**Background**

Builders of packaging, handling and assembly machines need a compact synchronous AC servo motor for belt and pinion axes. They buy it through dealers, who stock one version for many machines, so it must fit standard flanges, cables and drives without adaptation. The maker winds, machines and assembles small motors.

**Goals**

- Deliver 2.8 N m continuously at 3,800 rpm (1.1 kW), without a fan, in still air at 40 °C, bolted to a metal plate 250 mm square.
- Deliver 11.6 N m at peak.
- Run 20,000 hours with a radial pull of 400 N at the middle of the shaft end. The pull includes the weight of a pulley of up to 5 kg.
- Let the installer turn each cable exit through at least 240°.

**Constraints**

- Volume: 5,000 a year.
- Supply: 330 V, 10 A at peak. The drive reads a two-pole resolver (7 V, 4 kHz) and a winding temperature sensor.
- Mounting: IEC 60072 FF100, form B5, with an 80 j6 spigot 3 mm long and four 7 mm holes on a 100 mm circle. The bolts are put in from the motor's side.
- Shaft end: 14 k6, 30 mm long, with a 5 mm key and an M5 centre thread.
- Cables: existing M23 plugs, six-way for power and twelve-way for signals.
- Size: flange at most 115 mm square, at most 235 mm long behind the flange face, and at most 100 mm high above the shaft's axis.
- Mass: at most 6 kg.
- Environment: IP54, −20 to 40 °C.
- No holding brake is needed.
- Coils are put in by hand. Dedicated moulds are limited to parts no deeper than 60 mm.

The designer's answer:

**What the ratings ask for**

At 3,800 rpm the shaft turns at 398 rad/s, so 2.8 N m is 1,114 W. The peak allows 10 A for 11.6 N m, so the motor must give at least 1.16 N m per ampere even with its iron saturating. The belt pull acts 15 mm outside the shaft's shoulder and will settle the front bearing.

**Magnets and poles within 235 mm**

The rotor carries neodymium magnets on its surface. Ferrite would give about a third of the field, so the 70 mm stack would grow to some 210 mm. With 140 mm for everything else, the motor would be 350 mm long. With neodymium, the 41 mm bore carries a modest shear of 2.8 / (2π × 0.0205² × 0.07) = 15 kPa at rated torque.

Six poles run at 190 Hz. Four poles would put half as much flux again into each pole. The 6 mm yoke would have to become 9 mm, taking 3 mm of a slot only 12.5 mm deep. Eight poles would raise the frequency to 253 Hz, and the core loss with it.

**Turns, between voltage and current**

Eighteen slots hold nine coils of 74 turns, three in series per phase. At an estimated 1.0 mWb per pole, the cold back EMF is √3 × 4.44 × 190 × 222 × 0.97 × 0.001 = 315 V. Eighty turns would give 340 V, above the supply. At 66 turns the torque constant would fall from 1.27 to 1.13 N m/A, too little for the peak.

Each coil holds 53 g of 0.63 mm wire. That makes 57 m per phase and about 4.5 Ω when warm, so 2.3 A loses 3 × 2.3² × 4.5 = 71 W in the copper. Core and friction bring the loss to an estimated 130 W.

**A rotor that turns smoothly**

Two 35 mm hexagonal steel hubs carry six magnets each, glued on and bandaged with glass fibre. The bandage leaves 0.6 mm to the stator. Cogging repeats every 20°, so the second hub stands 10° further round and cancels its main part. Straight hubs on two keyways do this without skewed magnets. An aluminium ring at each end takes balancing putty.

**A finned body in three pieces**

A cast body with its flange in one piece would save a joint. But it would be over 148 mm deep, beyond the tooling limit, and would need draft where we want a straight bore. We saw the housing from a finned 6063-T6 extrusion and close it with two shallow shields, die cast in A380. Four M5 tie bolts run through channels in the profile. At 3.5 N m each pulls about 3.5 / (0.2 × 0.005) = 3.5 kN. Friction at the joint then holds 14,000 × 0.1 × 0.042 = 59 N m, against 11.6. The hollow corners let a 10 mm tool, put in from the side, reach the flange bolts.

**Steel parts in hot aluminium**

At 100 °C the housing's bore has grown 0.07 mm more than the steel stack at the same temperature. The shrink fit starts at 0.07 to 0.20 mm, so at its loosest the grip is gone. An M4 set screw in a notch therefore keys the stack.

The bearing seats open too, by 0.03 mm or so. An O-ring in each seat keeps the outer ring from creeping round. The front 6203 locates the shaft. Were the rear 6202 fixed as well, 0.13 mm of differential growth would load both bearings. Instead it slides, pressed by a wave spring with 100 N against about 30 N of O-ring drag.

**The shaft under belt pull**

The bearings stand 144.5 mm apart, and the pull acts 31 mm in front of the first. That bearing carries 400 × 175.5 / 144.5 = 486 N. With a rating of about 9.5 kN, its fatigue life is (9,500 / 486)³ million turns, or 33,000 h. The wave spring's 100 N is 0.21 of the radial load, and axial load counts only from about 0.3. A 6202 there would leave no margin.

The shaft is C45. At the output keyway an 11 mm core remains, and peak torque shears it at 16 × 11,600 / (π × 11³) = 44 MPa. The key presses on the pulley at 11,600 / 7 / (15 × 2) = 55 MPa. Both are low for this steel. The belt pull bends the front circlip's groove at 32 × 400 × 25 / (π × 16.2³) = 24 MPa, or 72 MPa with a notch factor of 3, against an endurance limit of about 250 MPa.

**Leads, earth and sealing**

Two bought M23 angle sockets stand on the flat top and swivel through 270°. Straight sockets would fix the cable's direction. The leads end in small plugs that pass 14 mm holes in the deck. Power goes to a header on the front winding head. Signals go to the temperature sensor and, through a window in the rear shield, to the resolver. The protective earth ends on a post in the flange shield. Bare joint faces carry it on to the housing.

A lip seal closes the shaft. O-rings close both shields and both sockets, and a flat gasket closes the resolver cover.

**How the pieces are made**

The shields and the cover are at most 34 mm deep, so they suit die casting. The shields' seats, registers and joint faces are turned afterwards. At 700,000 a year the stator sheets justify a progressive die. Shaft and balance rings are turned, hubs are sawn from hexagon bar, and tie bolts are cold headed. Housing, shields and cover are painted with their contact faces masked. Bearings, magnets, resolver, sockets, seals and small hardware are bought.

**Assembly and service**

The stack is bonded, lined, wound and impregnated, then dropped into the housing at 180 °C. The front bearing goes into the flange shield and the finished rotor into the bearing. The wound housing is then lowered over the rotor on a guide, because the magnets pull hard. Sockets, rear shield, tie bolts, resolver and cover follow.

The shaft seal comes out from the front once the output key is removed. For a rear bearing change, the resolver's plug goes back through its window.

**Check against the brief**

*Torque and speed.* Continuous torque takes about 2.3 A by calculation; whether the motor can hold it depends on the winding's temperature, which is to be tested. Peak torque is narrowly missed: saturation brings the estimate at 10 A to 11.5 N m, against 11.6. Wider stator teeth must ease the saturation; their width, the heat from narrower slots and the volts that the extra flux adds have to be worked out. Full-load voltage when cold is estimated at 315 + √3 × 2.3 × 3.1 = 327 V from back EMF and resistance alone. That leaves 3 V for the winding's inductance, whose share has to be worked out. At −20 °C about 4% stronger magnets raise the voltage by 13 V, so full speed is missed until the motor warms. Fewer turns would cost peak torque: will the buyer accept a slower start?

*Heat.* The winding should reach about 120 °C on the specified plate, to be tested. Without heat flow into the flange the estimate is 147 °C. That is too hot for polyester slot insulation, usually good for about 130 °C, so such a mounting needs a lower rating.

*Life.* Bearing fatigue life is met at 33,000 h, against 20,000, with the full 400 N, pulley included. Grease life and the life of the shaft seal, which runs without oil, are to be tested.

*Size and mass.* All are met: flange 102 mm square of 115 allowed, length 209.4 mm of 235, height above the axis 90.6 mm of 100, mass about 5 kg of 6.

*Interfaces.* Flange, shaft end, plugs, resolver and temperature sensor are as specified, with the spigot held to j6 and the shaft end to k6. Both cable exits turn 270°. Facing forward, the power socket's mouth would come within about 4 mm of the machine's plate, so its foot stands with the stops barring the plate's side. The 240° is still missed for the power exit. It needs 30° past each side, where the plug's centre line meets the plate 33.8 / sin 30° = 68 mm from the column's axis. That is 38 mm past the mouth, too little for plug and cable. A longer housing must set the socket back, with the stack and the earth post under it; whether the 25 mm of length still free is enough has to be worked out with both plugs fitted. Facing the other socket's column, an exit has only about 75 mm for plug and cable. The power exit can still face that way. The signal socket's stops bar it: 45° off, its cable passes the column's axis, 118 mm away, at 118 × sin 45° = 84 mm. The power exit's 240° is to be tested after its change. There is no brake.

*Environment.* IP54 is to be tested. The gasket's narrowest land is 2 mm, round the tie bolts' heads, and its NBR works near its long-term temperature limit, so it must become FKM unless a heat test bears it out.

*Volume and tooling.* The processes suit 5,000 a year, and every casting stays within 60 mm. The coils go in by hand: their wire, about 0.7 mm over its enamel, passes the slot liners' 0.8 mm slits.

*Other weak spots.* At −20 °C the tightest shrink fit grows from 0.20 to 0.235 mm and can stress the housing to 0.235 / 80 × 70,000 = 206 MPa, about the alloy's yield, so the bore may stretch and loosen the fit. The sheets' 0.10 mm spread in diameter must be narrowed. Each balance ring corrects only about 4.5 g mm; if the rotor's unbalance proves larger, the rings need bigger holes.

*Next steps.* The model that follows has none of these changes yet, and all four points hold up its release:

1. Settle the power exit's place.
2. Redraw the stator sheet, with a closer diameter, and work out the full-load voltage.
3. Get the buyer's answer on cold starts.
4. Work out the rotor's unbalance.

design.py (build123d, millimetres) builds the pieces and their assembly, and ends with product, the parts list, where each made piece names the folder of its shop programs. Its other words: bodies: what moves as one, the first standing still; joins: how the copies of a body hold; joints: a tree, each at 0 in the pose drawn; holds_by: the pair that keeps a setting, or hand, or load; flexible: thin and springy; stops: copies that meet at the end of a range; cables: drawn only; order: each copy with the way it comes from, and how far; show: about six seconds of the product at work; stands: false if it is held, hung or bolted down; mounted: what a wall, door or bench holds; in_place: wound, tied or threaded where it sits; yearly: how many are made in a year; spec: the ratings, loads, sizes and flows of such a product; drives: what moves each axis; tools: tool points with their payload; tolerances: datums, sizes and fits that matter, by piece. Part 1 of 3:

FILE: design.py
"""Synchronous servo motor, frame 056: six poles, 2.8 N m at 3800 rpm, resolver, no brake.

Pieces on the motor's axis are built along their own z, which runs from the flange to the cover; their y points up.
Pieces of the sockets are built with z up from the deck and their mouth toward -y.
"""

from math import cos, hypot, radians, sin, tan

from build123d import *


# ---- General
STOCK = 0.5  # on cast faces that are machined
DRAFT_OUT, DRAFT_IN, CAST_R = 1.0, 2.5, 0.8
LEAD_IN = 0.5
TAP_DRILL = {3: 2.5, 4: 3.3, 5: 4.2}
PITCH = {3: 0.5, 4: 0.7, 5: 0.8, 8: 1.0}
DRILL_POINT = 140
AXIAL = 0.05  # each way, on the faces that place bearings, wave spring and resolver

# ---- Flange shield: IEC 60072 FF100, form B5
FLANGE_W, FLANGE_CORNER_D, FLANGE_L, FLANGE_PLATE = 102, 120, 19, 7
SPIGOT_D, SPIGOT_L = 80, 3
BOLT_CIRCLE, BOLT_HOLE, BOLT_SPOT_FACE, BOLT_SEAT = 100, 7, 13, 6.7  # spot faces for washers ISO 7089 M6
POCKET_APEX, POCKET_EDGE, POCKET_R = 25.5, 32.4, 7  # corner pockets for the heads of M6 bolts
FLANGE_CORNER_R, FLANGE_EDGE_R, POCKET_FLOOR_R = 4, 1.2, 2
SPIGOT_BORE, RECESS, FLANGE_WEB = 74, 1, 5  # floor and seal lie behind the shaft's shoulder, so that a pulley seats on that alone
FRONT_HUB_D, FRONT_HUB_END, FRONT_HUB_BORE = 47, 25, 34
FRONT_CREEP_D, FRONT_CREEP_AT = 42.4, 15  # an O-ring in this groove keeps the locating bearing from turning in its warm seat
RIB_W, RIB_L, RIB_TOP, RIB_ANGLE = 2.5, 17, 17, 28  # clear of the thick places by the tie bolts
RELIEF_IN, RELIEF_OUT, RELIEF_DEPTH = 83.5, 91, 3  # ring groove in the flange's face, which evens the walls
CORE_R, CORE_FLOOR, CORE_CORNERS = 42, 6, [(30, -27), (47.5, -18.6), (47.5, 27.8), (30, 23.7)]  # hollows in the four sides
EARTH_R, EARTH_POST, EARTH_TOP = 23.5, (11.5, 8), 31  # a post on the bearing's hub, under the power socket
EARTH_SEAT, EARTH_SLOT, EARTH_THREAD, EARTH_DRILLED = 29.5, 8.2, 7.5, 9  # its milled slot stays bare and clocks the earth tab
TAB_W, TAB_T, TAB_EYE, TAB_REACH, TAB_BLADE, LOCK_WASHER_T = 6.3, 0.8, 8, 14.5, 8, 0.5  # DIN 46342
RECEPTACLE_W, RECEPTACLE_T, RECEPTACLE_L = 7.6, 3, 15  # DIN 46247
REGISTER_D, REGISTER_L, REGISTER_BORE = 79.94, 6.5, 74  # centres each shield in the housing
RING_GROOVE_D, RING_GROOVE_W, RING_GROOVE_AT, CORD = 77.6, 2, 2.5, 1.5  # O-ring 77 x 1.5

# ---- Housing
BODY_W, HOUSING_L, DECK = 100, 148, 49
FIN_ROOT_R, FIN_TIP_R = 44, 0.4
FIN_GAPS = [(1.5, 5.3), (6.8, 11), (14.2, 18.8)]  # from the middle of each side
TIE_GAP, TIE_CHANNEL = (22, 27), 7
FORK_GAP, FORK_FLOOR = (28.5, 30.8), 47
FLUTE_APEX, FLUTE_R, FLUTE_EDGE, FLUTE_BEVEL = 27.5, 5.3, 33.7, 1.5  # the hollow corners
BORE_D, EXTRUDED_BORE, SHOULDER_L, SHOULDER_RAMP = 80, 78, 4, 3
TIE_OUT, TIE_ALONG = 42.5, 25.5  # tie bolts and cover screws stand in two opposite pinwheels
TIE_L, TIE_SHANK, TIE_ROLLED = 160, 4.48, 19  # M5, rolled on a shank of its pitch diameter; tightened to 3.5 N m
TIE_HEAD_D, TIE_HEAD_L, TIE_KEY, TIE_KEY_DEPTH = 8.5, 5, 4, 2.8  # as ISO 4762
TIE_SEAT, TIE_THREAD, TIE_DRILLED = 4, 9.5, 12
SOCKET_INSET = 14.8
LEAD_HOLE, DECK_THREAD, DECK_DRILLED = 14, 6.7, 7.6
DECK_STOCK, DECK_BAND = 0.3, 27  # milled off, so that the sockets stand on flat, bare metal
LABEL_L, LABEL_W, LABEL_T, LABEL_CORNER, LABEL_AT = 67, 26, 0.2, 1, 96

# ---- Rear shield, gasket and cover
REAR_L, REAR_FLAT, REAR_BEVEL = 11.6, 60, 1.0
REAR_WALL, REAR_WEB, REAR_RIB_R, REAR_RIB_L, REAR_RIB_ROOT = 3.2, 3.5, 41.5, 27, 0.7
REAR_HUB_D, REAR_HUB_L, REAR_SEAT_FLOOR, REAR_HUB_BORE = 42, 13, 4, 26
CREEP_GROOVE_D, CREEP_GROOVE_AT = 37.4, -7.5  # an O-ring lets the floating bearing slide, with some 30 N of drag, but not turn
RESOLVER_RING_D, RESOLVER_SEAT = 59, 8.5
ROTOR_ROOM_D, ROTOR_ROOM_FLOOR = 34, 7  # cast recess before the resolver's rotor, which end play and heat bring forward
TIE_BOSS, TIE_SINK, TIE_HOLE, COVER_BOSS = 13.5, 9.5, 5.5, 12.5
COVER_THREAD, COVER_DRILLED = 8, 9.3
PASSAGE_L, PASSAGE_D, PASSAGE_R, GROMMET_WALL, GROMMET_PAST = 13, 6, 33.3, 0.7, 2  # a window that the resolver's plug passes, grommet and all
GASKET_T, GASKET_SQUEEZED, GASKET_BORE, GASKET_HOLE = 1, 0.8, 84, 8.2  # 50 Shore A
COVER_PAD = 7.6  # four pads through the gasket take the screws' load; masked against paint, they earth the cover
COVER_RIM, COVER_L, COVER_WALL, COVER_HOLE = 3.2, 30, 2.5, 4.5
HOOD_W, HOOD_DIAGONAL, HOOD_DRAFT, HOOD_EDGE, SKIRT_W = 68, 77.6, 3.5, 1.5, 90

# ---- Stator: 18 slots, nine coils, three in series a phase, in star
TURNS, WIRE_D = 74, 0.63  # 1.27 N m an ampere when warm; 315 V of back EMF at 3800 rpm when cold
STACK_AT, SHEET_T, SHEETS = 62, 0.5, 140
STACK_L = SHEETS * SHEET_T
STATOR_D, STATOR_BORE = 80.09, 41  # shrunk into the housing
SLOTS, COIL_SPAN, FIRST_COIL = 18, 60, 50
COIL_PITCH = 2 * 360 / SLOTS
TOOTH_W, SLOT_TOP, SLOT_FLOOR, SLOT_CORNER, SLOT_MOUTH = 3.8, 21.5, 34, 1.4, 2
LINER_T, LINER_PAST, SLOT_PLAY, END_DISC_T, END_DISC_D = 0.5, 3, 0.08, 1, 76
LINER_SLIT, LINER_TOP = 0.8, SLOT_TOP + SLOT_PLAY + LINER_T
WEDGE_W, WEDGE_T, WEDGE_CORNER = 2.7, 1, 1  # shuts the slit: 3 mm of creepage from wire to tooth, and the copper fills 45% of what is left
COIL_TOP = LINER_TOP + WEDGE_T
NOTCH_W, NOTCH_FLOOR, STATOR_SCREW_L = 4.2, 38.7, 10  # a set screw under the label keys the stack; its thread lock seals it
RISER_L, RISER_W, HEAD_L, HEAD_T, GO_R, RETURN_R = 6, 6, 8.5, 4.8, 34.2, 26.2  # the winding heads
HEAD_PAST = (7, 9)  # degrees that a head runs on past its first and its second slot
SEPARATOR_T, LACING_W, LACING_T, LACING_ANGLE = 0.38, 1.5, 0.3, 180 / SLOTS
SLEEVE_D, SLEEVE_L = 4, 10  # star point and temperature sensor
PHASE_PLUG, PHASE_PITCH, PHASE_PLUG_AT = (9.8, 4, 13), 3, 35.8  # wide, thick, long; it passes the deck's hole
BARB_W, BARB_L, BARB_H, BARB_AT = 3, 1.5, 0.3, 5  # its catch
PHASE_HEADER_R, PHASE_HEADER_H, HEADER_WALL, HEADER_SOLE = 28.5, 8, 1.2, (14, 5, 1.2)
SENSOR_PLUG, SENSOR_HEADER_L = (4, 1.8, 6), 5

# ---- Rotor
SHAFT_END_D, SHAFT_END_L = 14, 30  # IEC 60072
END_KEY_W, END_KEY_L, END_KEY_SUNK = 5, 20, 3
CENTRE_THREAD, CENTRE_DRILLED, CENTRE_D = 12.5, 17, 8  # DIN 332 D M5
FRONT_BEARING, REAR_BEARING = (17, 24.4, 40, 12, 6.7), (15, 21.4, 35, 11, 6)  # 6203, 6202: bore, inner ring, outside, width, ball
FRONT_BEARING_AT, REAR_BEARING_AT = 10, 155
JOURNAL_FIT, KEY_FIT = 0.01, 0.04  # interference
HUB_PLAY, RESOLVER_PLAY, KEYWAY_PLAY = 0.03, 0.02, 0.04  # hubs, rings and resolver slide on over their keys
COLLAR_D, HUB_BORE, NECK_D, RESOLVER_BORE, TAIL_THREAD, SHAFT_TAIL = 24, 20, 19.5, 12, 8, 205
HUB_AF, HUB_L, POLES, MAGNET_W, MAGNET_D, BANDAGE_D = 32, 35, 6, 17.4, 39.2, 39.8
STAGGER = 180 / SLOTS  # the second hub stands half a slot further round, which cancels the cogging
KEY_W, KEY_L, KEY_PLAY, KEY_SUNK, KEYWAY_TO, KEYS_APART = 6, 36, 0.2, 3.5, 12.8, 44  # DIN 6885 A 6 x 6 x 36, one for each hub and its ring
BALANCE_D, BALANCE_L, BALANCE_HOLE, BALANCE_CIRCLE = 38, 6, 4, 30
SEAL_L = 7  # DIN 3760 A 17 x 40 x 7
BORE_CLIP, FRONT_CLIP, ROTOR_CLIP, REAR_CLIP = (42.5, 1.75), (16.2, 1), (19, 1.2), (14.3, 1)  # DIN 472 and 471: groove diameter, thickness
CLIP_PLAY, ROTOR_PLAY = 0.1, 0.3
WAVE_OUT, WAVE_IN, WAVE_T, WAVES, WAVE_TURNS, WAVE_PRELOAD = 34.4, 28, 0.4, 4, 3, 0.3

# ---- Resolver, size 21
RESOLVER_D, RESOLVER_PILOT, RESOLVER_BODY, RESOLVER_L, RESOLVER_GAP_D, RESOLVER_ROTOR_D = 52, 2.8, 49, 22, 30.6, 30
RESOLVER_ROTOR_AT, RESOLVER_ROTOR_L = 176, 20
RESOLVER_KEY_W, RESOLVER_KEY_L, RESOLVER_KEY_SUNK, RESOLVER_KEYWAY_TO = 4, 12, 2.5, 7.8  # DIN 6885 A 4 x 4 x 12, in line with the first hub's key
RESOLVER_ZERO = FIRST_COIL + COIL_SPAN / 2 - 180 / POLES - STAGGER / 2  # with the keyway at this angle, a north pole faces phase U
HEADER_W, HEADER_H, HEADER_L = 11.5, 4, 5
RESOLVER_PLUG, PLUG_PITCH, PLUG_OUT, PLUG_FIT = (10, 2.4, HEADER_L), 1.5, 1.5, 0.04
NUT_AF, NUT_FLANGE, NUT_H = 13, 17.9, 8  # DIN 6923 M8 x 1; tightened to 5 N m, which puts 100 MPa on the shaft's shoulder
CLAMP_R, EAR_T, EAR_W, EAR_SLOT, EAR_SWING = 30, 2, 9.6, 3.4, 16  # slotted ears trim what the key leaves of the zero's error
CLAMP_ANGLES = (20, 160, 270)  # uneven, so that it goes in one way
CLAMP_BOSS, CLAMP_THREAD, CLAMP_DRILLED = 7, 7.3, 8.5

# ---- M23 sockets
FOOT_W, FOOT_T, FOOT_HOLES, FOOT_NECK, SCALLOP_D = 26, 2.2, 19.8, 5.2, 6.2
COLUMN_D, COLUMN_TOP_D, COLUMN_H, BARREL_Z = 26.6, 25.7, 41.6, 26
BARREL_BACK, BARREL_ROOT, BARREL_MOUTH, BARREL_SEAT, BARREL_BORE = 9, 12.5, 29.5, 22, 20.2
BARREL_COLLAR, BARREL_THREAD, BARREL_NOSE = 25, 23, 21.7
SWIVEL_D, SWIVEL_BORE, SWIVEL_MOUTH, SWIVEL_H, SWIVEL_RANGE = 19, 19.1, 20.9, 14.8, 135
SWIVEL_RING_AT, SWIVEL_RING_ROOT = 8, 16.7
FRICTION_AT, FRICTION_W, FRICTION_ROOT, FRICTION_T, FRICTION_WAVES, FRICTION_PRESS = 9.6, 2.5, 18, 0.2, 20, 0.1
SNAP_AT, SNAP_T, SNAP_W, SNAP_ROOT, SNAP_GAP = 12.8, 0.8, 0.9, 17.2, 40  # the groove is deep enough for the ring to close into the bore
POWER_SWIVEL, SIGNAL_SWIVEL = -6, 3
FOOT_TURN = 90  # the stops keep the power exit from facing the machine's plate, and the signal exit from facing the power socket
POWER_FACE, SIGNAL_FACE, POWER_TIP, SIGNAL_TIP = 21, 20, 27.5, 25
EARTH_TIP, SIGNAL_KEY_TIP = 29, 28  # a plug meets these first
PIN_TAIL, SHROUD_BACK = 11, 6.5  # the crimps lie deep in the inserts, 5 mm of creepage from the shell
BOND_AT, BOND_W, BOND_T, BOND_TONGUE, BOND_ANGLE = 12, 1.6, 0.3, 5, 198  # earth spring, between the brake's empty ways
SEAM, SEAM_W = [(-14, 36.7), (-4.4, 36.7), (-1.3, 8.2), (14, 8.2)], 0.3  # y, z
FLUTE_RUN = [(FOOT_NECK, 14), (12, 14.3), (22, 16.4)]  # z, distance from the column's axis
COLUMN_RIB_W, COLUMN_RIB_OUT, LEAD_WAY_D = 4.2, 13.8, 17
SLEEVE_BORE, SLEEVE_LIP, CODING_BORE, CODING_KEYS = 17.8, 0.3, 16.2, [(52, 30), (127, 30), (270, 36)]  # angle, width
CREEPAGE_R, CREEPAGE_W, CREEPAGE_H, WAY_COLLAR_R, SIGNAL_RIM_D = 3.7, 0.5, 1.5, 2.2, 17.4
POWER_PIN, SIGNAL_PIN = (2, 2.5), (1, 1.7)  # tip, crimp barrel
POWER_WAYS = {"PE": (0, 0), "U": (6, -54), "V": (6, 18), "W": (6, 90), "brake +": (6, 162), "brake -": (6, 234)}  # radius, angle
SIGNAL_WAYS = {**{n: (5.6, 180 + 40 * n) for n in range(1, 10)}, **{n: (2.3, 120 * (n - 11)) for n in (10, 11, 12)}}
RESOLVER_PINS, SENSOR_PINS = (1, 2, 7, 4, 5, 6), (11, 12)

# ---- Wires, over their insulation
POWER_LEAD, SIGNAL_LEAD, SLEEVED_WIRE = 1.6, 1.0, 1.2
LINK_LIFT, STAR_LIFT = 6, 3.5  # off the winding head

# ---- Places along the axis, from the flange's face
HOUSING_AT = FLANGE_L
REAR_AT = HOUSING_AT + HOUSING_L
COVER_AT = REAR_AT + REAR_L + GASKET_SQUEEZED
STACK_MID, STACK_END = STACK_AT + STACK_L / 2, STACK_AT + STACK_L
COIL_HALF = STACK_L / 2 + LINER_PAST + RISER_L + HEAD_L
FRONT_HEAD, REAR_HEAD = STACK_MID - COIL_HALF, STACK_MID + COIL_HALF
FRONT_SEAT_END = FRONT_BEARING_AT + FRONT_BEARING[3]
ROTOR_CLIP_AT = STACK_END + BALANCE_L + ROTOR_PLAY
REAR_BEARING_END = REAR_BEARING_AT + REAR_BEARING[3]
WAVE_ROOM = REAR_AT + REAR_SEAT_FLOOR - REAR_BEARING_END
RESOLVER_AT = REAR_AT + REAR_L - RESOLVER_PILOT
NUT_AT = RESOLVER_ROTOR_AT + RESOLVER_ROTOR_L
THREAD_AT, THREAD_RELIEF = NUT_AT - 0.5, (6.4, 2)
SOCKETS_AT = (SOCKET_INSET, HOUSING_L - SOCKET_INSET)

ON_BASE = (Align.CENTER, Align.CENTER, Align.MIN)


def polar(radius, angle):
    return radius * cos(radians(angle)), radius * sin(radians(angle))


def pinwheel(x, y):
    return [(x, y), (-y, x), (-x, -y), (y, -x)]


TIE_SPOTS = pinwheel(TIE_OUT, -TIE_ALONG)
COVER_SPOTS = pinwheel(TIE_OUT, TIE_ALONG)
BOLT_SPOTS = pinwheel(*polar(BOLT_CIRCLE / 2, 45))
FOOT_SPOTS = pinwheel(FOOT_HOLES / 2, FOOT_HOLES / 2)
CLAMP_SPOTS = [polar(CLAMP_R, angle) for angle in CLAMP_ANGLES]
POLE_ANGLES = [(k + 0.5) * 360 / POLES for k in range(POLES)]
BALANCE_SPOTS = [polar(BALANCE_CIRCLE / 2, angle) for angle in POLE_ANGLES]


# ---------------------------------------------------------------- Sketches and tools that pieces share


def half_section(points):
    """The section of a turned shape, from (diameter, z) points; a third number rounds that corner."""
    with BuildSketch(Plane.XZ) as section:
        with BuildLine():
            Polyline([(d / 2, z) for d, z, *_ in points], close=True)
        make_face()
        for d, z, radius in (p for p in points if len(p) == 3):
            fillet(section.vertices().sort_by_distance((d / 2, z))[0], radius)
    return section.sketch


def band(inner, outer, start, end):
    """The section of a plain ring."""
    return half_section([(inner, start), (outer, start), (outer, end), (inner, end)])


def slope(length, draft=DRAFT_IN):
    """What draft takes off a diameter over a length."""
    return 2 * length * tan(radians(draft))


def octagon(inset=0.0):
    """The outline of rear shield, gasket and cover."""
    with BuildSketch() as outline:
        Rectangle(BODY_W, BODY_W)
        chamfer(outline.vertices(), (BODY_W - REAR_FLAT) / 2)
        if inset:
            offset(amount=-inset, kind=Kind.INTERSECTION)
    return outline.sketch


def sunk(outline, top, bottom, draft, edge=0.0):
    """An outline drawn at z = 0, as a body that narrows downward from top to bottom."""
    with BuildPart() as shape:
        extrude(outline, amount=top - bottom, dir=(0, 0, 1), taper=draft)
        if edge:
            fillet(edges_at(shape, top - bottom), edge)
        mirror(about=Plane.XY.offset(top / 2), mode=Mode.REPLACE)
    return shape.part


def tapped_hole(size, thread, drilled):
    """A blind tapped hole from z = 0 down."""
    core = TAP_DRILL[size]
    tip = drilled + core / 2 / tan(radians(DRILL_POINT / 2))
    with BuildPart() as hole:
        revolve(half_section([(0, 0), (size, 0), (size, -thread), (core, -thread), (core, -drilled), (0, -tip)]), Axis.Z)
    return hole.part


def register_cut(face, way):
    """What the lathe takes off a shield's seat, register and O-ring groove; way: +1 if the register points to +z."""
    steps = [(FLANGE_CORNER_D + 2, 0), (REGISTER_D, 0), (REGISTER_D, RING_GROOVE_AT), (RING_GROOVE_D, RING_GROOVE_AT),
             (RING_GROOVE_D, RING_GROOVE_AT + RING_GROOVE_W), (REGISTER_D, RING_GROOVE_AT + RING_GROOVE_W),
             (REGISTER_D, REGISTER_L - LEAD_IN), (REGISTER_D - 4 * LEAD_IN, REGISTER_L + LEAD_IN), (FLANGE_CORNER_D + 2, REGISTER_L + LEAD_IN)]
    return half_section([(d, face + way * z) for d, z in steps])


def edges_at(part, z):
    """The edges that lie flat at that height."""
    return part.edges().filter_by(lambda edge: all(abs((edge @ t).Z - z) < 1e-3 for t in (0, 0.4, 1)))


# ---------------------------------------------------------------- Frame


def flange_casting():
    """The flange shield as it leaves the die, which parts at the flange's face."""
    front, back, tip = -STOCK, FLANGE_L + STOCK, FLANGE_L + REGISTER_L
    edge = Vector(FLANGE_W / 2, POCKET_EDGE)
    far = edge + (edge - Vector(POCKET_APEX, POCKET_APEX)) / 2
    with BuildSketch() as pocket:
        Polygon((POCKET_APEX, POCKET_APEX), (far.X, far.Y), (far.Y, far.X), align=None)
        fillet(pocket.vertices().sort_by_distance((0, 0))[0], POCKET_R)
    with BuildSketch() as hollow:
        Polygon(*CORE_CORNERS, align=None)
        Circle(CORE_R, mode=Mode.SUBTRACT)
        fillet(hollow.vertices().filter_by(lambda v: abs(v.Y) > 1), 1.5)
    with BuildPart() as shield:
        with BuildSketch(Plane.XY.offset(front)) as outline:
            Rectangle(FLANGE_W, FLANGE_W)
            Circle(FLANGE_CORNER_D / 2, mode=Mode.INTERSECT)
            fillet(outline.vertices(), FLANGE_CORNER_R)
        extrude(amount=back - front, taper=DRAFT_OUT)
        # corner pockets, and hollows in the sides between them
        with PolarLocations(0, 4):
            add(sunk(pocket.sketch, back, FLANGE_PLATE, DRAFT_OUT, POCKET_FLOOR_R), mode=Mode.SUBTRACT)
        fillet(shield.edges(Select.NEW) + (edges_at(shield, back) - shield.edges(Select.NEW)), FLANGE_EDGE_R)
        with PolarLocations(0, 4):
            add(sunk(hollow.sketch, back, CORE_FLOOR, 2, CAST_R), mode=Mode.SUBTRACT)
        # spigot and register
        spigot, register = SPIGOT_D + 2 * STOCK, BORE_D + 2 * STOCK
        revolve(half_section([(0, -SPIGOT_L), (spigot, -SPIGOT_L), (spigot + slope(SPIGOT_L), front, CAST_R), (spigot + 2.2, front), (spigot + 2.2, 0), (0, 0)]), Axis.Z)
        revolve(half_section([(0, FLANGE_L), (register + 2.5, FLANGE_L), (register + 2.5, back), (register + slope(REGISTER_L), back, CAST_R),
                              (register, tip), (0, tip)]), Axis.Z)
        revolve(half_section([(RELIEF_IN, front), (RELIEF_OUT, front), (RELIEF_OUT - 0.7, RELIEF_DEPTH, CAST_R), (RELIEF_IN + 0.7, RELIEF_DEPTH, CAST_R)]),
                Axis.Z, mode=Mode.SUBTRACT)
        # the hollow between hub and wall
        revolve(half_section([(0, FRONT_HUB_END), (FRONT_HUB_D, FRONT_HUB_END), (FRONT_HUB_D + slope(FRONT_HUB_END - FLANGE_WEB, 1.5), FLANGE_WEB, 1.5),
                              (REGISTER_BORE - slope(tip - FLANGE_WEB, 2), FLANGE_WEB, 1.5), (REGISTER_BORE, tip), (0, tip)]), Axis.Z, mode=Mode.SUBTRACT)
        # ribs and the post of the earth screw
        with BuildSketch(Plane.XY.offset(FLANGE_WEB)):
            with PolarLocations((FRONT_HUB_D + REGISTER_BORE) / 4, 4, start_angle=RIB_ANGLE):
                Rectangle(RIB_L, RIB_W + slope(RIB_TOP - FLANGE_WEB))
        extrude(amount=RIB_TOP - FLANGE_WEB, taper=DRAFT_IN)
        fillet(shield.edges(Select.NEW), CAST_R)
        with BuildSketch(Plane.XY.offset(FLANGE_WEB)):
            with Locations((0, EARTH_R)):
                SlotOverall(*[size + slope(EARTH_TOP - FLANGE_WEB, 1.5) for size in EARTH_POST])
        extrude(amount=EARTH_TOP - FLANGE_WEB, taper=1.5)
        fillet(shield.edges(Select.NEW), CAST_R)
        # cored bore and leads for the drills
        seat, floor, neck = FRONT_BEARING[2] - 2 * STOCK, FRONT_SEAT_END - STOCK, FRONT_HUB_BORE - 2 * STOCK
        revolve(half_section([(0, -SPIGOT_L), (SPIGOT_BORE + slope(SPIGOT_L, 10), -SPIGOT_L), (SPIGOT_BORE, RECESS, CAST_R), (seat, RECESS),
                              (seat - slope(floor - RECESS, 1.5), floor, CAST_R), (neck, floor), (neck - slope(FRONT_HUB_END - floor), FRONT_HUB_END), (0, FRONT_HUB_END)]),
                Axis.Z, mode=Mode.SUBTRACT)
        for spots, z, d, depth in ((TIE_SPOTS, back, TAP_DRILL[5] - 0.3, TIE_DRILLED), ([(0, EARTH_R)], EARTH_TOP, TAP_DRILL[4] - 0.3, EARTH_DRILLED),
                                   (BOLT_SPOTS, FLANGE_PLATE, BOLT_HOLE - STOCK, FLANGE_PLATE + STOCK)):
            with Locations(*[(x, y, z - depth) for x, y in spots]):
                Cone((d - slope(depth)) / 2, d / 2, depth, align=ON_BASE, mode=Mode.SUBTRACT)
    return shield.part


def make_flange_shield():
    seat, (groove, clip) = FRONT_BEARING[2], BORE_CLIP
    with BuildPart() as shield:
        add(flange_casting())
        # flange face and spigot
        revolve(half_section([(SPIGOT_D - 2 * LEAD_IN, -SPIGOT_L), (SPIGOT_D, LEAD_IN - SPIGOT_L),
                              (SPIGOT_D, 0), (FLANGE_CORNER_D + 2, 0), (FLANGE_CORNER_D + 2, -SPIGOT_L)]), Axis.Z, mode=Mode.SUBTRACT)
        # seat of seal and bearing, with the grooves of circlip and O-ring
        revolve(half_section([(0, RECESS), (seat + 2 * LEAD_IN, RECESS), (seat, RECESS + LEAD_IN), (seat, FRONT_SEAT_END), (FRONT_HUB_BORE, FRONT_SEAT_END),
                              (FRONT_HUB_BORE, FRONT_HUB_END), (0, FRONT_HUB_END)]), Axis.Z, mode=Mode.SUBTRACT)
        revolve(band(0, groove, FRONT_BEARING_AT - clip - CLIP_PLAY, FRONT_BEARING_AT), Axis.Z, mode=Mode.SUBTRACT)
        revolve(band(0, FRONT_CREEP_D, FRONT_CREEP_AT, FRONT_CREEP_AT + RING_GROOVE_W), Axis.Z, mode=Mode.SUBTRACT)
        revolve(register_cut(FLANGE_L, 1), Axis.Z, mode=Mode.SUBTRACT)
        with Locations(*[(x, y, FLANGE_L) for x, y in BOLT_SPOTS]):
            CounterBoreHole(BOLT_HOLE / 2, BOLT_SPOT_FACE / 2, FLANGE_L - BOLT_SEAT, depth=FLANGE_L)
        with Locations(*[(x, y, FLANGE_L) for x, y in TIE_SPOTS]):
            add(tapped_hole(5, TIE_THREAD, TIE_DRILLED), mode=Mode.SUBTRACT)
        with Locations((0, EARTH_R, EARTH_SEAT)):
            Box(EARTH_SLOT, 2 * EARTH_POST[1], EARTH_TOP - EARTH_SEAT, align=ON_BASE, mode=Mode.SUBTRACT)
            add(tapped_hole(4, EARTH_THREAD, EARTH_DRILLED), mode=Mode.SUBTRACT)
    return shield.part


def housing_section(stock=0.0):
    """The extrusion: a tube with eleven fins a side, a deck on top and four hollow corners."""
    half = BODY_W / 2
    with BuildSketch() as flute:
        wall = [(half - FLUTE_BEVEL, FLUTE_EDGE), (half + 1, FLUTE_EDGE - FLUTE_BEVEL - 1)]
        Polygon((FLUTE_APEX, FLUTE_APEX), *wall, (half + 1, half + 1), *[(y, x) for x, y in wall[::-1]], align=None)
        fillet(flute.vertices().sort_by_distance((0, 0))[0], FLUTE_R)
    with BuildSketch() as section:
        with Locations((0, (DECK - half) / 2)):
            Rectangle(BODY_W, DECK + half)
        with PolarLocations(0, 4):
            add(flute.sketch, mode=Mode.SUBTRACT)
        gaps = [(a, b, (FIN_ROOT_R**2 - ((a + b) / 2) ** 2) ** 0.5) for a, b in FIN_GAPS]
        gaps += [(*TIE_GAP, TIE_OUT - (TIE_GAP[1] - TIE_GAP[0]) / 2), (*FORK_GAP, FORK_FLOOR)]
        for side in (0, 90, 180, 270):
            for hand in (1, -1):
                for a, b, root in gaps[2:] if side == 90 else gaps:
                    with Locations(Rot(0, 0, side) * Pos(half + 2, hand * (a + b) / 2)):
                        SlotOverall(2 * (half + 2 - root), b - a, mode=Mode.SUBTRACT)
        with Locations(*TIE_SPOTS, *COVER_SPOTS):
            Circle(TIE_CHANNEL / 2, mode=Mode.SUBTRACT)
        tips = section.vertices().filter_by(lambda v: max(abs(v.X), -v.Y) > half - 0.01 or v.Y > DECK - 0.01)
        fillet(tips, FIN_TIP_R)
        if stock:
            with Locations((0, DECK)):
                Rectangle(DECK_BAND, 2 * stock)
        Circle(EXTRUDED_BORE / 2, mode=Mode.SUBTRACT)
    return section.sketch


def housing_bore():
    """(diameter, z) from the front: one bore for both shields and the stator, with a land for the stator to stop on."""
    stop = STACK_AT - HOUSING_AT
    return [(BORE_D + 1, 0), (BORE_D, 1), (BORE_D, stop - SHOULDER_L - SHOULDER_RAMP), (EXTRUDED_BORE + 0.6, stop - SHOULDER_L),
            (EXTRUDED_BORE + 0.6, stop), (BORE_D, stop), (BORE_D, HOUSING_L - 1), (BORE_D + 1, HOUSING_L)]


def on_deck(z):
    return Plane((0, DECK, z), x_dir=(1, 0, 0), z_dir=(0, 1, 0))


def make_housing():
    through = DECK - BORE_D / 2 + 2
    with BuildPart() as housing:
        extrude(housing_section(), amount=HOUSING_L)
        revolve(half_section([(0, 0), *housing_bore(), (0, HOUSING_L)]), Axis.Z, mode=Mode.SUBTRACT)
        with Locations(on_deck(STACK_MID - HOUSING_AT)):
            Hole(4 / 2, depth=through)  # M4 for the stator's set screw
        with Locations(*map(on_deck, SOCKETS_AT)):
            CounterSinkHole(LEAD_HOLE / 2, LEAD_HOLE / 2 + LEAD_IN, depth=through, counter_sink_angle=90)
            with Locations(*FOOT_SPOTS):
                add(tapped_hole(3, DECK_THREAD, DECK_DRILLED), mode=Mode.SUBTRACT)
    return housing.part


def rear_casting():
    """The rear shield as it leaves the die, which parts at the gasket's face."""
    front, back = -STOCK, REAR_L + STOCK
    with BuildSketch() as hollow:
        wall = add(octagon(REAR_WALL)).wire()
        with PolarLocations(0, 4):
            for along, boss in ((-TIE_ALONG, TIE_BOSS), (TIE_ALONG, COVER_BOSS)):
                with Locations(Pos(TIE_OUT, along) * Rot(0, 0, 22.5 if along > 0 else -22.5) * Pos(boss, 0)):
                    SlotCenterToCenter(2 * boss, boss, mode=Mode.SUBTRACT)
        fillet(hollow.vertices().filter_by(lambda v: wall.distance_to(v) < 1e-3), 1)
    with BuildSketch() as sink:
        Circle((TIE_SINK - STOCK) / 2)
    with BuildPart() as shield:
        add(sunk(octagon(), back, front, DRAFT_OUT))
        chamfer(edges_at(shield, front), REAR_BEVEL + STOCK)
        # the hollow back, with bosses for tie bolts and cover screws
        add(sunk(hollow.sketch, back, REAR_WEB, DRAFT_IN), mode=Mode.SUBTRACT)
        # resolver ring with its screws' bosses, and ribs to the corners
        grow = slope(back - REAR_WEB)
        with BuildSketch(Plane.XY.offset(REAR_WEB)) as ring:
            Circle((RESOLVER_RING_D + grow) / 2)
            with Locations(*CLAMP_SPOTS):
                Circle((CLAMP_BOSS + grow) / 2)
            fillet(ring.vertices().filter_by(lambda v: abs(v.Y) > 1 and abs(2 * hypot(v.X, v.Y) - RESOLVER_RING_D - grow) < 1e-3), 2)
        extrude(amount=back - REAR_WEB, taper=DRAFT_IN)
        fillet(edges_at(shield, REAR_WEB), 0.9)
        with BuildSketch(Plane.XY.offset(REAR_WEB)):
            with PolarLocations(REAR_RIB_R, 4, start_angle=45):
                Rectangle(REAR_RIB_L, RIB_W + slope(RESOLVER_SEAT - REAR_WEB))
        extrude(amount=RESOLVER_SEAT - REAR_WEB, taper=DRAFT_IN)
        fillet(shield.edges(Select.NEW), REAR_RIB_ROOT)
        # register, hub and the groove that thins the metal round it
        register = BORE_D + 2 * STOCK
        revolve(half_section([(REGISTER_BORE, -REGISTER_L), (register, -REGISTER_L), (register + slope(REGISTER_L), front, CAST_R), (register + 3, front),
                              (register + 3, 0), (REGISTER_BORE - 3, 0), (REGISTER_BORE - 3, front), (REGISTER_BORE - slope(REGISTER_L), front, CAST_R)]), Axis.Z)
        hub = REAR_HUB_D + slope(REAR_HUB_L)
        revolve(half_section([(0, -REAR_HUB_L), (REAR_HUB_D, -REAR_HUB_L), (hub, front), (0, front)]), Axis.Z)
        revolve(half_section([(hub, front), (RESOLVER_D + 2, front), (RESOLVER_D + 1, REAR_SEAT_FLOOR + 2, 1.5), (hub + 1, REAR_SEAT_FLOOR + 2, 1.5)]),
                Axis.Z, mode=Mode.SUBTRACT)
        # cored seats of bearing and resolver, sinks for the tie bolts' heads, and leads for the drills
        seat, floor, neck, pilot = REAR_BEARING[2] - 2 * STOCK, REAR_SEAT_FLOOR - STOCK, REAR_HUB_BORE - 2 * STOCK, RESOLVER_D - 2 * STOCK
        revolve(half_section([(0, -REAR_HUB_L), (seat, -REAR_HUB_L), (seat - slope(floor + REAR_HUB_L, 1.6), floor, CAST_R), (neck, floor),
                              (neck - 0.4, ROTOR_ROOM_FLOOR), (ROTOR_ROOM_D - slope(RESOLVER_SEAT + STOCK - ROTOR_ROOM_FLOOR, 10), ROTOR_ROOM_FLOOR, CAST_R),
                              (ROTOR_ROOM_D, RESOLVER_SEAT + STOCK), (pilot - 0.4, RESOLVER_SEAT + STOCK, CAST_R), (pilot, back), (0, back)]), Axis.Z, mode=Mode.SUBTRACT)
        with Locations(*TIE_SPOTS):
            add(sunk(sink.sketch, back, TIE_SEAT + STOCK, DRAFT_IN, CAST_R), mode=Mode.SUBTRACT)
        pin = TAP_DRILL[4] - 0.3
        with Locations(*[(x, y, back - COVER_DRILLED) for x, y in COVER_SPOTS]):
            Cone((pin - slope(COVER_DRILLED)) / 2, pin / 2, COVER_DRILLED, align=ON_BASE, mode=Mode.SUBTRACT)
    return shield.part


def make_rear_shield():
    seat = REAR_BEARING[2]
    with BuildPart() as shield:
        add(rear_casting())
        revolve(register_cut(0, -1), Axis.Z, mode=Mode.SUBTRACT)
        # bearing seat, resolver pilot and gasket face
        revolve(half_section([(0, -REAR_HUB_L), (seat + 2 * LEAD_IN, -REAR_HUB_L), (seat, LEAD_IN - REAR_HUB_L), (seat, REAR_SEAT_FLOOR),
                              (REAR_HUB_BORE, REAR_SEAT_FLOOR), (REAR_HUB_BORE, RESOLVER_SEAT), (RESOLVER_D, RESOLVER_SEAT), (RESOLVER_D, REAR_L - LEAD_IN),
                              (RESOLVER_D + 2 * LEAD_IN, REAR_L), (FLANGE_CORNER_D, REAR_L), (FLANGE_CORNER_D, REAR_L + 1), (0, REAR_L + 1)]),
                Axis.Z, mode=Mode.SUBTRACT)
        revolve(band(0, CREEP_GROOVE_D, CREEP_GROOVE_AT, CREEP_GROOVE_AT + RING_GROOVE_W), Axis.Z, mode=Mode.SUBTRACT)
        with Locations((0, 0, REAR_L)):
            with Locations(*TIE_SPOTS):
                CounterBoreHole(TIE_HOLE / 2, TIE_SINK / 2, REAR_L - TIE_SEAT, depth=REAR_L)
            with Locations(*COVER_SPOTS):
                add(tapped_hole(4, COVER_THREAD, COVER_DRILLED), mode=Mode.SUBTRACT)
            with Locations(*CLAMP_SPOTS):
                add(tapped_hole(3, CLAMP_THREAD, CLAMP_DRILLED), mode=Mode.SUBTRACT)
        with BuildSketch(Plane.XY.offset(REAR_L)):
            with Locations((0, PASSAGE_R)):
                SlotOverall(PASSAGE_L, PASSAGE_D)
        extrude(amount=-REAR_L - 2 * STOCK, mode=Mode.SUBTRACT)
    return shield.part


def hood(wall):
    """The cover's eight-sided hood with a skirt on four sides; with a wall, the room inside it."""
    with BuildPart() as shape:
        with BuildSketch():
            Rectangle(HOOD_W - 2 * wall, HOOD_W - 2 * wall)
        extrude(amount=COVER_L - wall, taper=HOOD_DRAFT)
        with BuildSketch():
            Rectangle(SKIRT_W - 3 * wall, SKIRT_W - 3 * wall)
        extrude(amount=COVER_L / 2, taper=45)
        with BuildSketch():
            Rectangle(HOOD_DIAGONAL - 2 * wall, HOOD_DIAGONAL - 2 * wall, rotation=45)
        extrude(amount=COVER_L + 1, taper=HOOD_DRAFT, mode=Mode.INTERSECT)
        fillet(shape.edges() - edges_at(shape, 0), HOOD_EDGE)
    return shape.part


def make_resolver_cover():
    with BuildPart() as cover:
        with BuildSketch() as rim:
            add(octagon())
            fillet(rim.vertices(), 3)
        extrude(amount=COVER_RIM, taper=DRAFT_IN)
        fillet(edges_at(cover, COVER_RIM), 0.8)
        add(hood(0))
        fillet(edges_at(cover, COVER_RIM).filter_by(lambda edge: (edge @ 0).length < SKIRT_W / 2 + 1), CAST_R)
        add(hood(COVER_WALL), mode=Mode.SUBTRACT)
        grip = GASKET_SQUEEZED + COVER_RIM
        with Locations(*[(x, y, -GASKET_SQUEEZED) for x, y in COVER_SPOTS]):
            Cone((COVER_PAD - slope(GASKET_SQUEEZED, 7)) / 2, COVER_PAD / 2, GASKET_SQUEEZED, align=ON_BASE)
            Cone((COVER_HOLE + slope(grip, HOOD_DRAFT)) / 2, COVER_HOLE / 2, grip, align=ON_BASE, mode=Mode.SUBTRACT)
    return cover.part


def make_cover_gasket():
    with BuildPart() as gasket:
        with BuildSketch():
            add(octagon(0.4))
            Circle(GASKET_BORE / 2, mode=Mode.SUBTRACT)
            with Locations(*COVER_SPOTS):
                Circle(GASKET_HOLE / 2, mode=Mode.SUBTRACT)
        extrude(amount=GASKET_T)
    return gasket.part


def make_tie_bolt():
    thread_end = TIE_ROLLED - TIE_L
    with BuildPart() as bolt:
        revolve(half_section([(0, -TIE_L), (5, -TIE_L), (5, thread_end), (TIE_SHANK, thread_end), (TIE_SHANK, 0), (TIE_HEAD_D, 0),
                              (TIE_HEAD_D, TIE_HEAD_L - LEAD_IN), (TIE_HEAD_D - 2 * LEAD_IN, TIE_HEAD_L), (0, TIE_HEAD_L)]), Axis.Z)
        with BuildSketch(Plane.XY.offset(TIE_HEAD_L)):
            RegularPolygon(TIE_KEY / 2, 6, major_radius=False)
        extrude(amount=-TIE_KEY_DEPTH, mode=Mode.SUBTRACT)
    return bolt.part


def make_rating_label():
    with BuildPart() as label:
        with BuildSketch():
            RectangleRounded(LABEL_L, LABEL_W, LABEL_CORNER)
        extrude(amount=LABEL_T)
    return label.part


# ---------------------------------------------------------------- Stator


def slot_half(x, inset=0.0):
    """Half the width of the slot that lies along +x, between teeth of even width."""
    angle = radians(180 / SLOTS)
    return x * tan(angle) - (TOOTH_W / 2 + inset) / cos(angle)


def slot_section(top, inset=0.0):
    floor = SLOT_FLOOR - inset
    with BuildSketch() as slot:
        Polygon(*[(x, hand * slot_half(x, inset)) for x, hand in ((top, -1), (floor, -1), (floor, 1), (top, 1))], align=None)
        fillet(slot.vertices().group_by(Axis.X)[-1], SLOT_CORNER - inset)
    return slot.sketch


def slotted_disc(outside):
    with BuildSketch() as disc:
        Circle(outside / 2)
        Circle(STATOR_BORE / 2, mode=Mode.SUBTRACT)
        with PolarLocations(0, SLOTS):
            add(slot_section(SLOT_TOP), mode=Mode.SUBTRACT)
        with PolarLocations(SLOT_TOP, SLOTS):
            Rectangle(4, SLOT_MOUTH, mode=Mode.SUBTRACT)
    return disc.sketch


def make_stator_lamination():
    with BuildPart() as lamination:
        with BuildSketch():
            add(slotted_disc(STATOR_D))
            with Locations((STATOR_D / 2, 0)):
                Rectangle(STATOR_D - 2 * NOTCH_FLOOR, NOTCH_W, mode=Mode.SUBTRACT)
        extrude(amount=SHEET_T)
    return lamination.part


def make_end_disc():
    with BuildPart() as disc:
        extrude(slotted_disc(END_DISC_D), amount=END_DISC_T)
    return disc.part


def make_slot_liner():
    """Its lips close the slot's mouth; the wire is fed in between them."""
    with BuildPart() as liner:
        with BuildSketch():
            add(slot_section(SLOT_TOP + SLOT_PLAY, SLOT_PLAY))
            add(slot_section(LINER_TOP, SLOT_PLAY + LINER_T), mode=Mode.SUBTRACT)
            with Locations((LINER_TOP, 0)):
                Rectangle(4 * LINER_T, LINER_SLIT, mode=Mode.SUBTRACT)
        extrude(amount=STACK_L / 2 + LINER_PAST, both=True)
    return liner.part


def make_slot_wedge():
    """Slid in behind the liner's lips once the slot is wound."""
    with BuildPart() as wedge:
        with BuildSketch():
            RectangleRounded(WEDGE_W, STACK_L + 2 * LINER_PAST, WEDGE_CORNER)
        extrude(amount=WEDGE_T)
    return wedge.part


def head_radius(angle):
    """A coil's head winds inward from its first slot to its second, so that nine equal coils nest."""
    return GO_R + (RETURN_R - GO_R) * angle / COIL_SPAN


def head_strip(start, end, width, shift=0.0):
    """A strip that follows a coil's head between two angles."""
    with BuildSketch() as strip:
        with BuildLine():
            outer, inner = [ThreePointArc([polar(head_radius(a) + shift + t / 2, a) for a in (start, (start + end) / 2, end)]) for t in (width, -width)]
            Line(outer @ 0, inner @ 0)
            Line(outer @ 1, inner @ 1)
        make_face()
    return strip.sketch


def make_stator_coil():
    # all turns, with the tape round their heads, as one solid
    straight = STACK_L / 2 + LINER_PAST
    side = slot_section(COIL_TOP, SLOT_PLAY + LINER_T)
    with BuildPart() as coil:
        with BuildSketch(Plane.XY.offset(straight + RISER_L)):
            add(head_strip(-HEAD_PAST[0], COIL_SPAN + HEAD_PAST[1], HEAD_T))
        extrude(amount=HEAD_L)
        fillet(edges_at(coil, COIL_HALF), 2)
        for angle in (0, COIL_SPAN):
            level = Plane.XY.rotated((0, 0, angle))
            with BuildSketch(level):
                add(side)
            extrude(amount=straight)
            with BuildSketch(level.offset(straight)):
                add(side)
            with BuildSketch(level.offset(straight + RISER_L)) as neck:
                with Locations((head_radius(angle), 0)):
                    Rectangle(HEAD_T, RISER_W)
                fillet(neck.vertices().group_by(Axis.X)[-1], 1)
            loft(ruled=True)
        mirror(about=Plane.XY)
    return coil.part


def make_phase_separator():
    """Between a coil's head and that of the coil before it, past the ends of both."""
    shift = (head_radius(COIL_PITCH) - head_radius(0)) / 2
    with BuildPart() as separator:
        extrude(head_strip(-HEAD_PAST[0] - 4, COIL_SPAN - COIL_PITCH + HEAD_PAST[1] + 4, SEPARATOR_T, shift), amount=HEAD_L)
    return separator.part


def make_lacing(over=0.0):
    """A tie round two heads, whose faces lie at z = 0, and over what lies on them."""
    half = (HEAD_T + head_radius(0) - head_radius(COIL_PITCH)) / 2 + LACING_W / 4
    crown = [(half, 0), (half - LACING_W / 3, over), (LACING_W / 3 - half, over), (-half, 0)] if over else [(half, 0), (-half, 0)]
    with BuildPart() as tie:
        with BuildSketch(Plane.XZ):
            bundle = Polygon((-half, -HEAD_L), (half, -HEAD_L), *crown, align=None)
            offset(amount=LACING_T)
            add(bundle, mode=Mode.SUBTRACT)
        extrude(amount=LACING_W / 2, both=True)
    return tie.part


def make_winding_resin():
    # it soaks the whole winding, but is drawn only where it pools round the liners' cuffs
    with BuildPart() as resin:
        extrude(slotted_disc(END_DISC_D - 2), amount=LINER_PAST - END_DISC_T)
    return resin.part


def make_sleeved():
    """A crimp or a sensor in its heat-shrink sleeve."""
    with BuildPart() as sleeve:
        Cylinder(SLEEVE_D / 2, SLEEVE_L, rotation=(90, 0, 0))
        fillet(sleeve.edges().sort_by(Axis.Y)[-1], SLEEVE_D / 3)
    return sleeve.part


def make_plug(width, thickness, length, tight=PLUG_FIT):
    """A crimp plug with a key along one side."""
    with BuildPart() as plug:
        with BuildSketch():
            Rectangle(width + tight, thickness + tight)
            with Locations((width / 8, thickness / 2)):
                Rectangle(width / 8, thickness / 3)
        extrude(amount=length)
    return plug.part


def make_phase_plug(tight=-2 * PLUG_FIT):
    """It slides in, and its barb clicks into the header's wall."""
    side = (PHASE_PLUG[1] + tight) / 2
    with BuildPart() as plug:
        add(make_plug(*PHASE_PLUG, tight))
        with BuildSketch(Plane.YZ):
            Polygon((-side, BARB_AT - BARB_L), (-side, BARB_AT + BARB_H), (-PHASE_PLUG[1] / 2 - BARB_H, BARB_AT), align=None)
        extrude(amount=BARB_W / 2, both=True)
    return plug.part


SENSOR_MOUTH = Plane.XZ.offset(SLEEVE_L / 2 + HEADER_WALL).location
PHASE_MOUTH = Plane((0, PHASE_HEADER_R + HEADER_WALL, PHASE_PLUG_AT), x_dir=(-1, 0, 0), z_dir=(0, 1, 0)).location


def make_temperature_sensor():
    """With a two-way header on the end of its sleeve."""
    with BuildPart() as sensor:
        add(make_sleeved())
        with BuildSketch(Plane.XZ.offset(SLEEVE_L / 2)):
            Rectangle(SENSOR_PLUG[0] + HEADER_WALL, SENSOR_PLUG[1] + HEADER_WALL)
        extrude(amount=SENSOR_HEADER_L)
        with Locations(SENSOR_MOUTH):
            add(make_plug(*SENSOR_PLUG, tight=0), mode=Mode.SUBTRACT)
    return sensor.part


def make_phase_header():
    """Its sole is laced to the winding head, its mouth looks up at the deck's hole; its terminals pierce the enamel of the coils' starts."""
    width, thickness, _ = PHASE_PLUG
    with BuildPart() as header:
        with BuildSketch(Plane.XY.offset(FRONT_HEAD)):
            with Locations((0, PHASE_HEADER_R)):
                Rectangle(*HEADER_SOLE[:2])
        extrude(amount=-HEADER_SOLE[2])
        with Locations((0, PHASE_HEADER_R, PHASE_PLUG_AT)):
            Box(HEADER_SOLE[1], HEADER_SOLE[1], FRONT_HEAD - PHASE_PLUG_AT, align=ON_BASE)
            Box(width + 2 * HEADER_WALL, PHASE_HEADER_H, thickness + 2 * HEADER_WALL, align=(Align.CENTER, Align.MIN, Align.CENTER))
        with Locations(PHASE_MOUTH):
            add(make_phase_plug(tight=0), mode=Mode.SUBTRACT)
    return header.part


def make_earth_tab():
    with BuildPart() as tab:
        with BuildSketch():
            RectangleRounded(TAB_EYE, TAB_EYE, 1)
            Rectangle(TAB_W, TAB_REACH, align=(Align.CENTER, Align.MIN))
            chamfer(vertices().group_by(Axis.Y)[-1], 1)
            Circle(4.3 / 2, mode=Mode.SUBTRACT)
        extrude(amount=TAB_T)
    return tab.part


def make_earth_receptacle():
    with BuildPart() as receptacle:
        with BuildSketch():
            RectangleRounded(RECEPTACLE_W, RECEPTACLE_T, 1)
        extrude(amount=TAB_BLADE + 1)
        Cylinder(RECEPTACLE_T / 2 - 0.1, RECEPTACLE_L, align=ON_BASE)
        Box(TAB_W - PLUG_FIT, TAB_T - PLUG_FIT, TAB_BLADE, align=ON_BASE, mode=Mode.SUBTRACT)
    return receptacle.part


# ---------------------------------------------------------------- Rotor


def shaft_steps():
    """(diameter, end) of each step from the drive end: coupling, seal and bearing, collar, hubs, neck, bearing, resolver, thread."""
    return [(SHAFT_END_D, 0), (FRONT_BEARING[0] + JOURNAL_FIT, FRONT_SEAT_END), (COLLAR_D, STACK_AT - BALANCE_L),
            (HUB_BORE - HUB_PLAY, STACK_END + BALANCE_L + 4), (NECK_D, REAR_BEARING_AT), (REAR_BEARING[0] + JOURNAL_FIT, RESOLVER_ROTOR_AT),
            (RESOLVER_BORE - RESOLVER_PLAY, THREAD_AT), (TAIL_THREAD, SHAFT_TAIL)]


def shaft_outline():
    """(diameter, z) along the shaft, with a lead-in at the free end of each step."""
    steps = shaft_steps()
    points = [(SHAFT_END_D - 2 * LEAD_IN, -SHAFT_END_L), (SHAFT_END_D, LEAD_IN - SHAFT_END_L)]
    for (d, z), (after, _) in zip(steps, steps[1:]):
        if abs(after - d) < 2 * LEAD_IN:
            points += [(d, z), (after, z + 2 * LEAD_IN)]
        elif after > d:
            points += [(d, z), (after - 2 * LEAD_IN, z), (after, z + LEAD_IN)]
        else:
            points += [(d, z - LEAD_IN), (d - 2 * LEAD_IN, z), (after, z)]
    return points + [(TAIL_THREAD, SHAFT_TAIL - 0.8), (TAIL_THREAD - 1.6, SHAFT_TAIL)]


def shaft_grooves():
    """(diameter, from, to): three circlips and the thread's relief."""
    return [(FRONT_CLIP[0], FRONT_BEARING_AT - FRONT_CLIP[1] - CLIP_PLAY, FRONT_BEARING_AT),
            (ROTOR_CLIP[0], ROTOR_CLIP_AT, ROTOR_CLIP_AT + ROTOR_CLIP[1] + CLIP_PLAY),
            (REAR_CLIP[0], REAR_BEARING_END, REAR_BEARING_END + REAR_CLIP[1] + CLIP_PLAY),
            (THREAD_RELIEF[0], THREAD_AT, THREAD_AT + THREAD_RELIEF[1])]


def shaft_keyways():
    """(angle, seat's diameter, middle, width, key's length, depth): for the coupling, the resolver, and each of the rotor's hubs."""
    return [(0, SHAFT_END_D, -SHAFT_END_L / 2, END_KEY_W - KEY_FIT, END_KEY_L, END_KEY_SUNK),
            (0, RESOLVER_BORE, RESOLVER_ROTOR_AT + RESOLVER_ROTOR_L / 2, RESOLVER_KEY_W, RESOLVER_KEY_L, RESOLVER_KEY_SUNK),
            (0, HUB_BORE, STACK_MID - KEYS_APART / 2, KEY_W, KEY_L, KEY_SUNK),
            (180 + STAGGER, HUB_BORE, STACK_MID + KEYS_APART / 2, KEY_W, KEY_L, KEY_SUNK)]

def make_shaft():
    with BuildPart() as shaft:
        revolve(half_section([(0, -SHAFT_END_L), *shaft_outline(), (0, SHAFT_TAIL)]), Axis.Z)
        for d, start, end in shaft_grooves():
            revolve(band(d, COLLAR_D, start, end), Axis.Z, mode=Mode.SUBTRACT)
        # centres of 60 degrees, the front one tapped
        for d, z, way in ((CENTRE_D, -SHAFT_END_L, 1), (CENTRE_D / 2, SHAFT_TAIL, -1)):
            revolve(half_section([(0, z), (d, z), (0, z + way * d / 2 / tan(radians(30)))]), Axis.Z, mode=Mode.SUBTRACT)
        with Locations(Pos(0, 0, -SHAFT_END_L) * Rot(180, 0, 0)):
            add(tapped_hole(5, CENTRE_THREAD, CENTRE_DRILLED), mode=Mode.SUBTRACT)
        for angle, d, middle, width, length, depth in shaft_keyways():
            with BuildSketch(Plane.YZ.rotated((0, 0, angle)).offset(d / 2 - depth)):
                with Locations((0, middle)):
                    SlotOverall(length + KEY_PLAY, width, rotation=90)
            extrude(amount=width, mode=Mode.SUBTRACT)
    return shaft.part


def make_key(width, length):
    with BuildPart() as key:
        with BuildSketch(Plane.YZ):
            SlotOverall(length, width, rotation=90)
        extrude(amount=width)
    return key.part


def rotor_bore(length):
    return half_section([(0, 0), (HUB_BORE + 2 * LEAD_IN, 0), (HUB_BORE, LEAD_IN), (HUB_BORE, length - LEAD_IN), (HUB_BORE + 2 * LEAD_IN, length), (0, length)])


def make_rotor_hub():
    """The magnets' iron: one flat for each pole."""
    with BuildPart() as hub:
        with BuildSketch():
            RegularPolygon(HUB_AF / 2, POLES, major_radius=False)
            Rectangle(KEYWAY_TO, KEY_W + KEYWAY_PLAY, align=(Align.MIN, Align.CENTER), mode=Mode.SUBTRACT)
        extrude(amount=HUB_L)
        revolve(rotor_bore(HUB_L), Axis.Z, mode=Mode.SUBTRACT)
    return hub.part


def make_rotor_magnet():
    with BuildPart() as magnet:
        with BuildSketch():
            Circle(MAGNET_D / 2)
            with Locations((HUB_AF / 2, 0)):
                Rectangle(MAGNET_D, MAGNET_W, align=(Align.MIN, Align.CENTER), mode=Mode.INTERSECT)
        extrude(amount=HUB_L / 2 - 0.25, both=True)
    return magnet.part


def make_balance_ring():
    """Its holes take balancing putty."""
    with BuildPart() as ring:
        Cylinder(BALANCE_D / 2, BALANCE_L, align=ON_BASE)
        chamfer(ring.edges().filter_by(GeomType.CIRCLE), LEAD_IN)
        revolve(rotor_bore(BALANCE_L), Axis.Z, mode=Mode.SUBTRACT)
        Box(KEYWAY_TO, KEY_W + KEYWAY_PLAY, BALANCE_L, align=(Align.MIN, Align.CENTER, Align.MIN), mode=Mode.SUBTRACT)
        with Locations(*BALANCE_SPOTS):
            Hole(BALANCE_HOLE / 2)
    return ring.part


# ---------------------------------------------------------------- Resolver


def make_resolver_stator():
    with BuildPart() as stator:
        revolve(half_section([(RESOLVER_GAP_D, 0), (RESOLVER_D - 0.6, 0), (RESOLVER_D - 0.03, 0.3), (RESOLVER_D - 0.03, RESOLVER_PILOT + EAR_T),
                              (RESOLVER_BODY, RESOLVER_PILOT + EAR_T), (RESOLVER_BODY, RESOLVER_L), (RESOLVER_BODY - 4, RESOLVER_L),
                              (RESOLVER_BODY - 4, RESOLVER_L - 1), (RESOLVER_GAP_D, RESOLVER_L - 1)]), Axis.Z)
        with BuildSketch(Plane.XY.offset(RESOLVER_PILOT)):
            for angle in CLAMP_ANGLES:
                swing = Edge.make_circle(CLAMP_R, start_angle=angle - EAR_SWING / 2, end_angle=angle + EAR_SWING / 2)
                SlotArc(swing, EAR_W)
                SlotArc(swing, EAR_SLOT, mode=Mode.SUBTRACT)
        extrude(amount=EAR_T)
        # six-way header, open toward the shield
        with Locations((0, RESOLVER_BODY / 2 + HEADER_H / 2 - 0.5, RESOLVER_L - HEADER_L)):
            Box(HEADER_W, HEADER_H + 1, HEADER_L, align=ON_BASE)
        with Locations((0, RESOLVER_BODY / 2 + HEADER_H / 2, RESOLVER_L - HEADER_L - PLUG_OUT)):
            add(make_plug(*RESOLVER_PLUG, tight=0), mode=Mode.SUBTRACT)
    return stator.part


def make_resolver_rotor():
    with BuildPart() as rotor:
        add(make_ring(RESOLVER_BORE, RESOLVER_ROTOR_D, RESOLVER_ROTOR_L, 0.2))
        Box(RESOLVER_KEYWAY_TO, RESOLVER_KEY_W + KEYWAY_PLAY, RESOLVER_ROTOR_L, align=(Align.MIN, Align.CENTER, Align.MIN), mode=Mode.SUBTRACT)
    return rotor.part


def make_lead_grommet():
    with BuildPart() as grommet:
        with BuildSketch():
            SlotOverall(PASSAGE_L + 0.2, PASSAGE_D + 0.2)
            SlotOverall(PASSAGE_L - 2 * GROMMET_WALL, PASSAGE_D - 2 * GROMMET_WALL, mode=Mode.SUBTRACT)
        extrude(amount=REAR_WEB + 2 * GROMMET_PAST)
        chamfer(grommet.edges().filter_by(Axis.Z, reverse=True), 0.3)
    return grommet.part


# ---------------------------------------------------------------- M23 sockets

BARREL = Plane((0, 0, BARREL_Z), x_dir=(1, 0, 0), z_dir=(0, -1, 0))


def stop_lug(inner, outer, bottom, middle):
    """One of the two lugs that end a socket's swivel."""
    width = 180 - SWIVEL_RANGE
    with BuildPart() as lug:
        revolve(band(inner, outer, bottom, SWIVEL_H + 1.5).rotate(Axis.Z, middle - width / 2), Axis.Z, width)
    return lug.part


def make_socket_foot():
    with BuildPart() as foot:
        with BuildSketch() as plate:
            Rectangle(FOOT_W, FOOT_W)
            chamfer(plate.vertices(), 0.8)
        extrude(amount=FOOT_T)
        revolve(half_section([(0, FOOT_T), (COLUMN_TOP_D, FOOT_T), (COLUMN_TOP_D, FOOT_NECK), (SWIVEL_D, FOOT_NECK), (SWIVEL_D, SWIVEL_H - LEAD_IN),
                              (SWIVEL_D - 2 * LEAD_IN, SWIVEL_H), (0, SWIVEL_H)]), Axis.Z)
        add(stop_lug(LEAD_HOLE + 1, SWIVEL_D - 3 * LEAD_IN, SWIVEL_H, 270))
        # grooves for the snap ring, the friction ring, the swivel's seal and the seal on the deck
        revolve(band(SNAP_ROOT, SWIVEL_D + 1, SNAP_AT, SNAP_AT + SNAP_T + CLIP_PLAY), Axis.Z, mode=Mode.SUBTRACT)
        revolve(band(FRICTION_ROOT, SWIVEL_D + 1, FRICTION_AT, FRICTION_AT + FRICTION_W + CLIP_PLAY), Axis.Z, mode=Mode.SUBTRACT)
        revolve(band(SWIVEL_RING_ROOT, SWIVEL_D + 1, SWIVEL_RING_AT - 1, SWIVEL_RING_AT + 1), Axis.Z, mode=Mode.SUBTRACT)
        revolve(band(SWIVEL_D - 3.6, SWIVEL_D + 0.6, 0, 0.8 * CORD), Axis.Z, mode=Mode.SUBTRACT)
        Hole(LEAD_HOLE / 2)
        with Locations(*[(x, y, FOOT_NECK) for x, y in FOOT_SPOTS]):
            CounterBoreHole(1.7, SCALLOP_D / 2, FOOT_NECK - FOOT_T)
    return foot.part
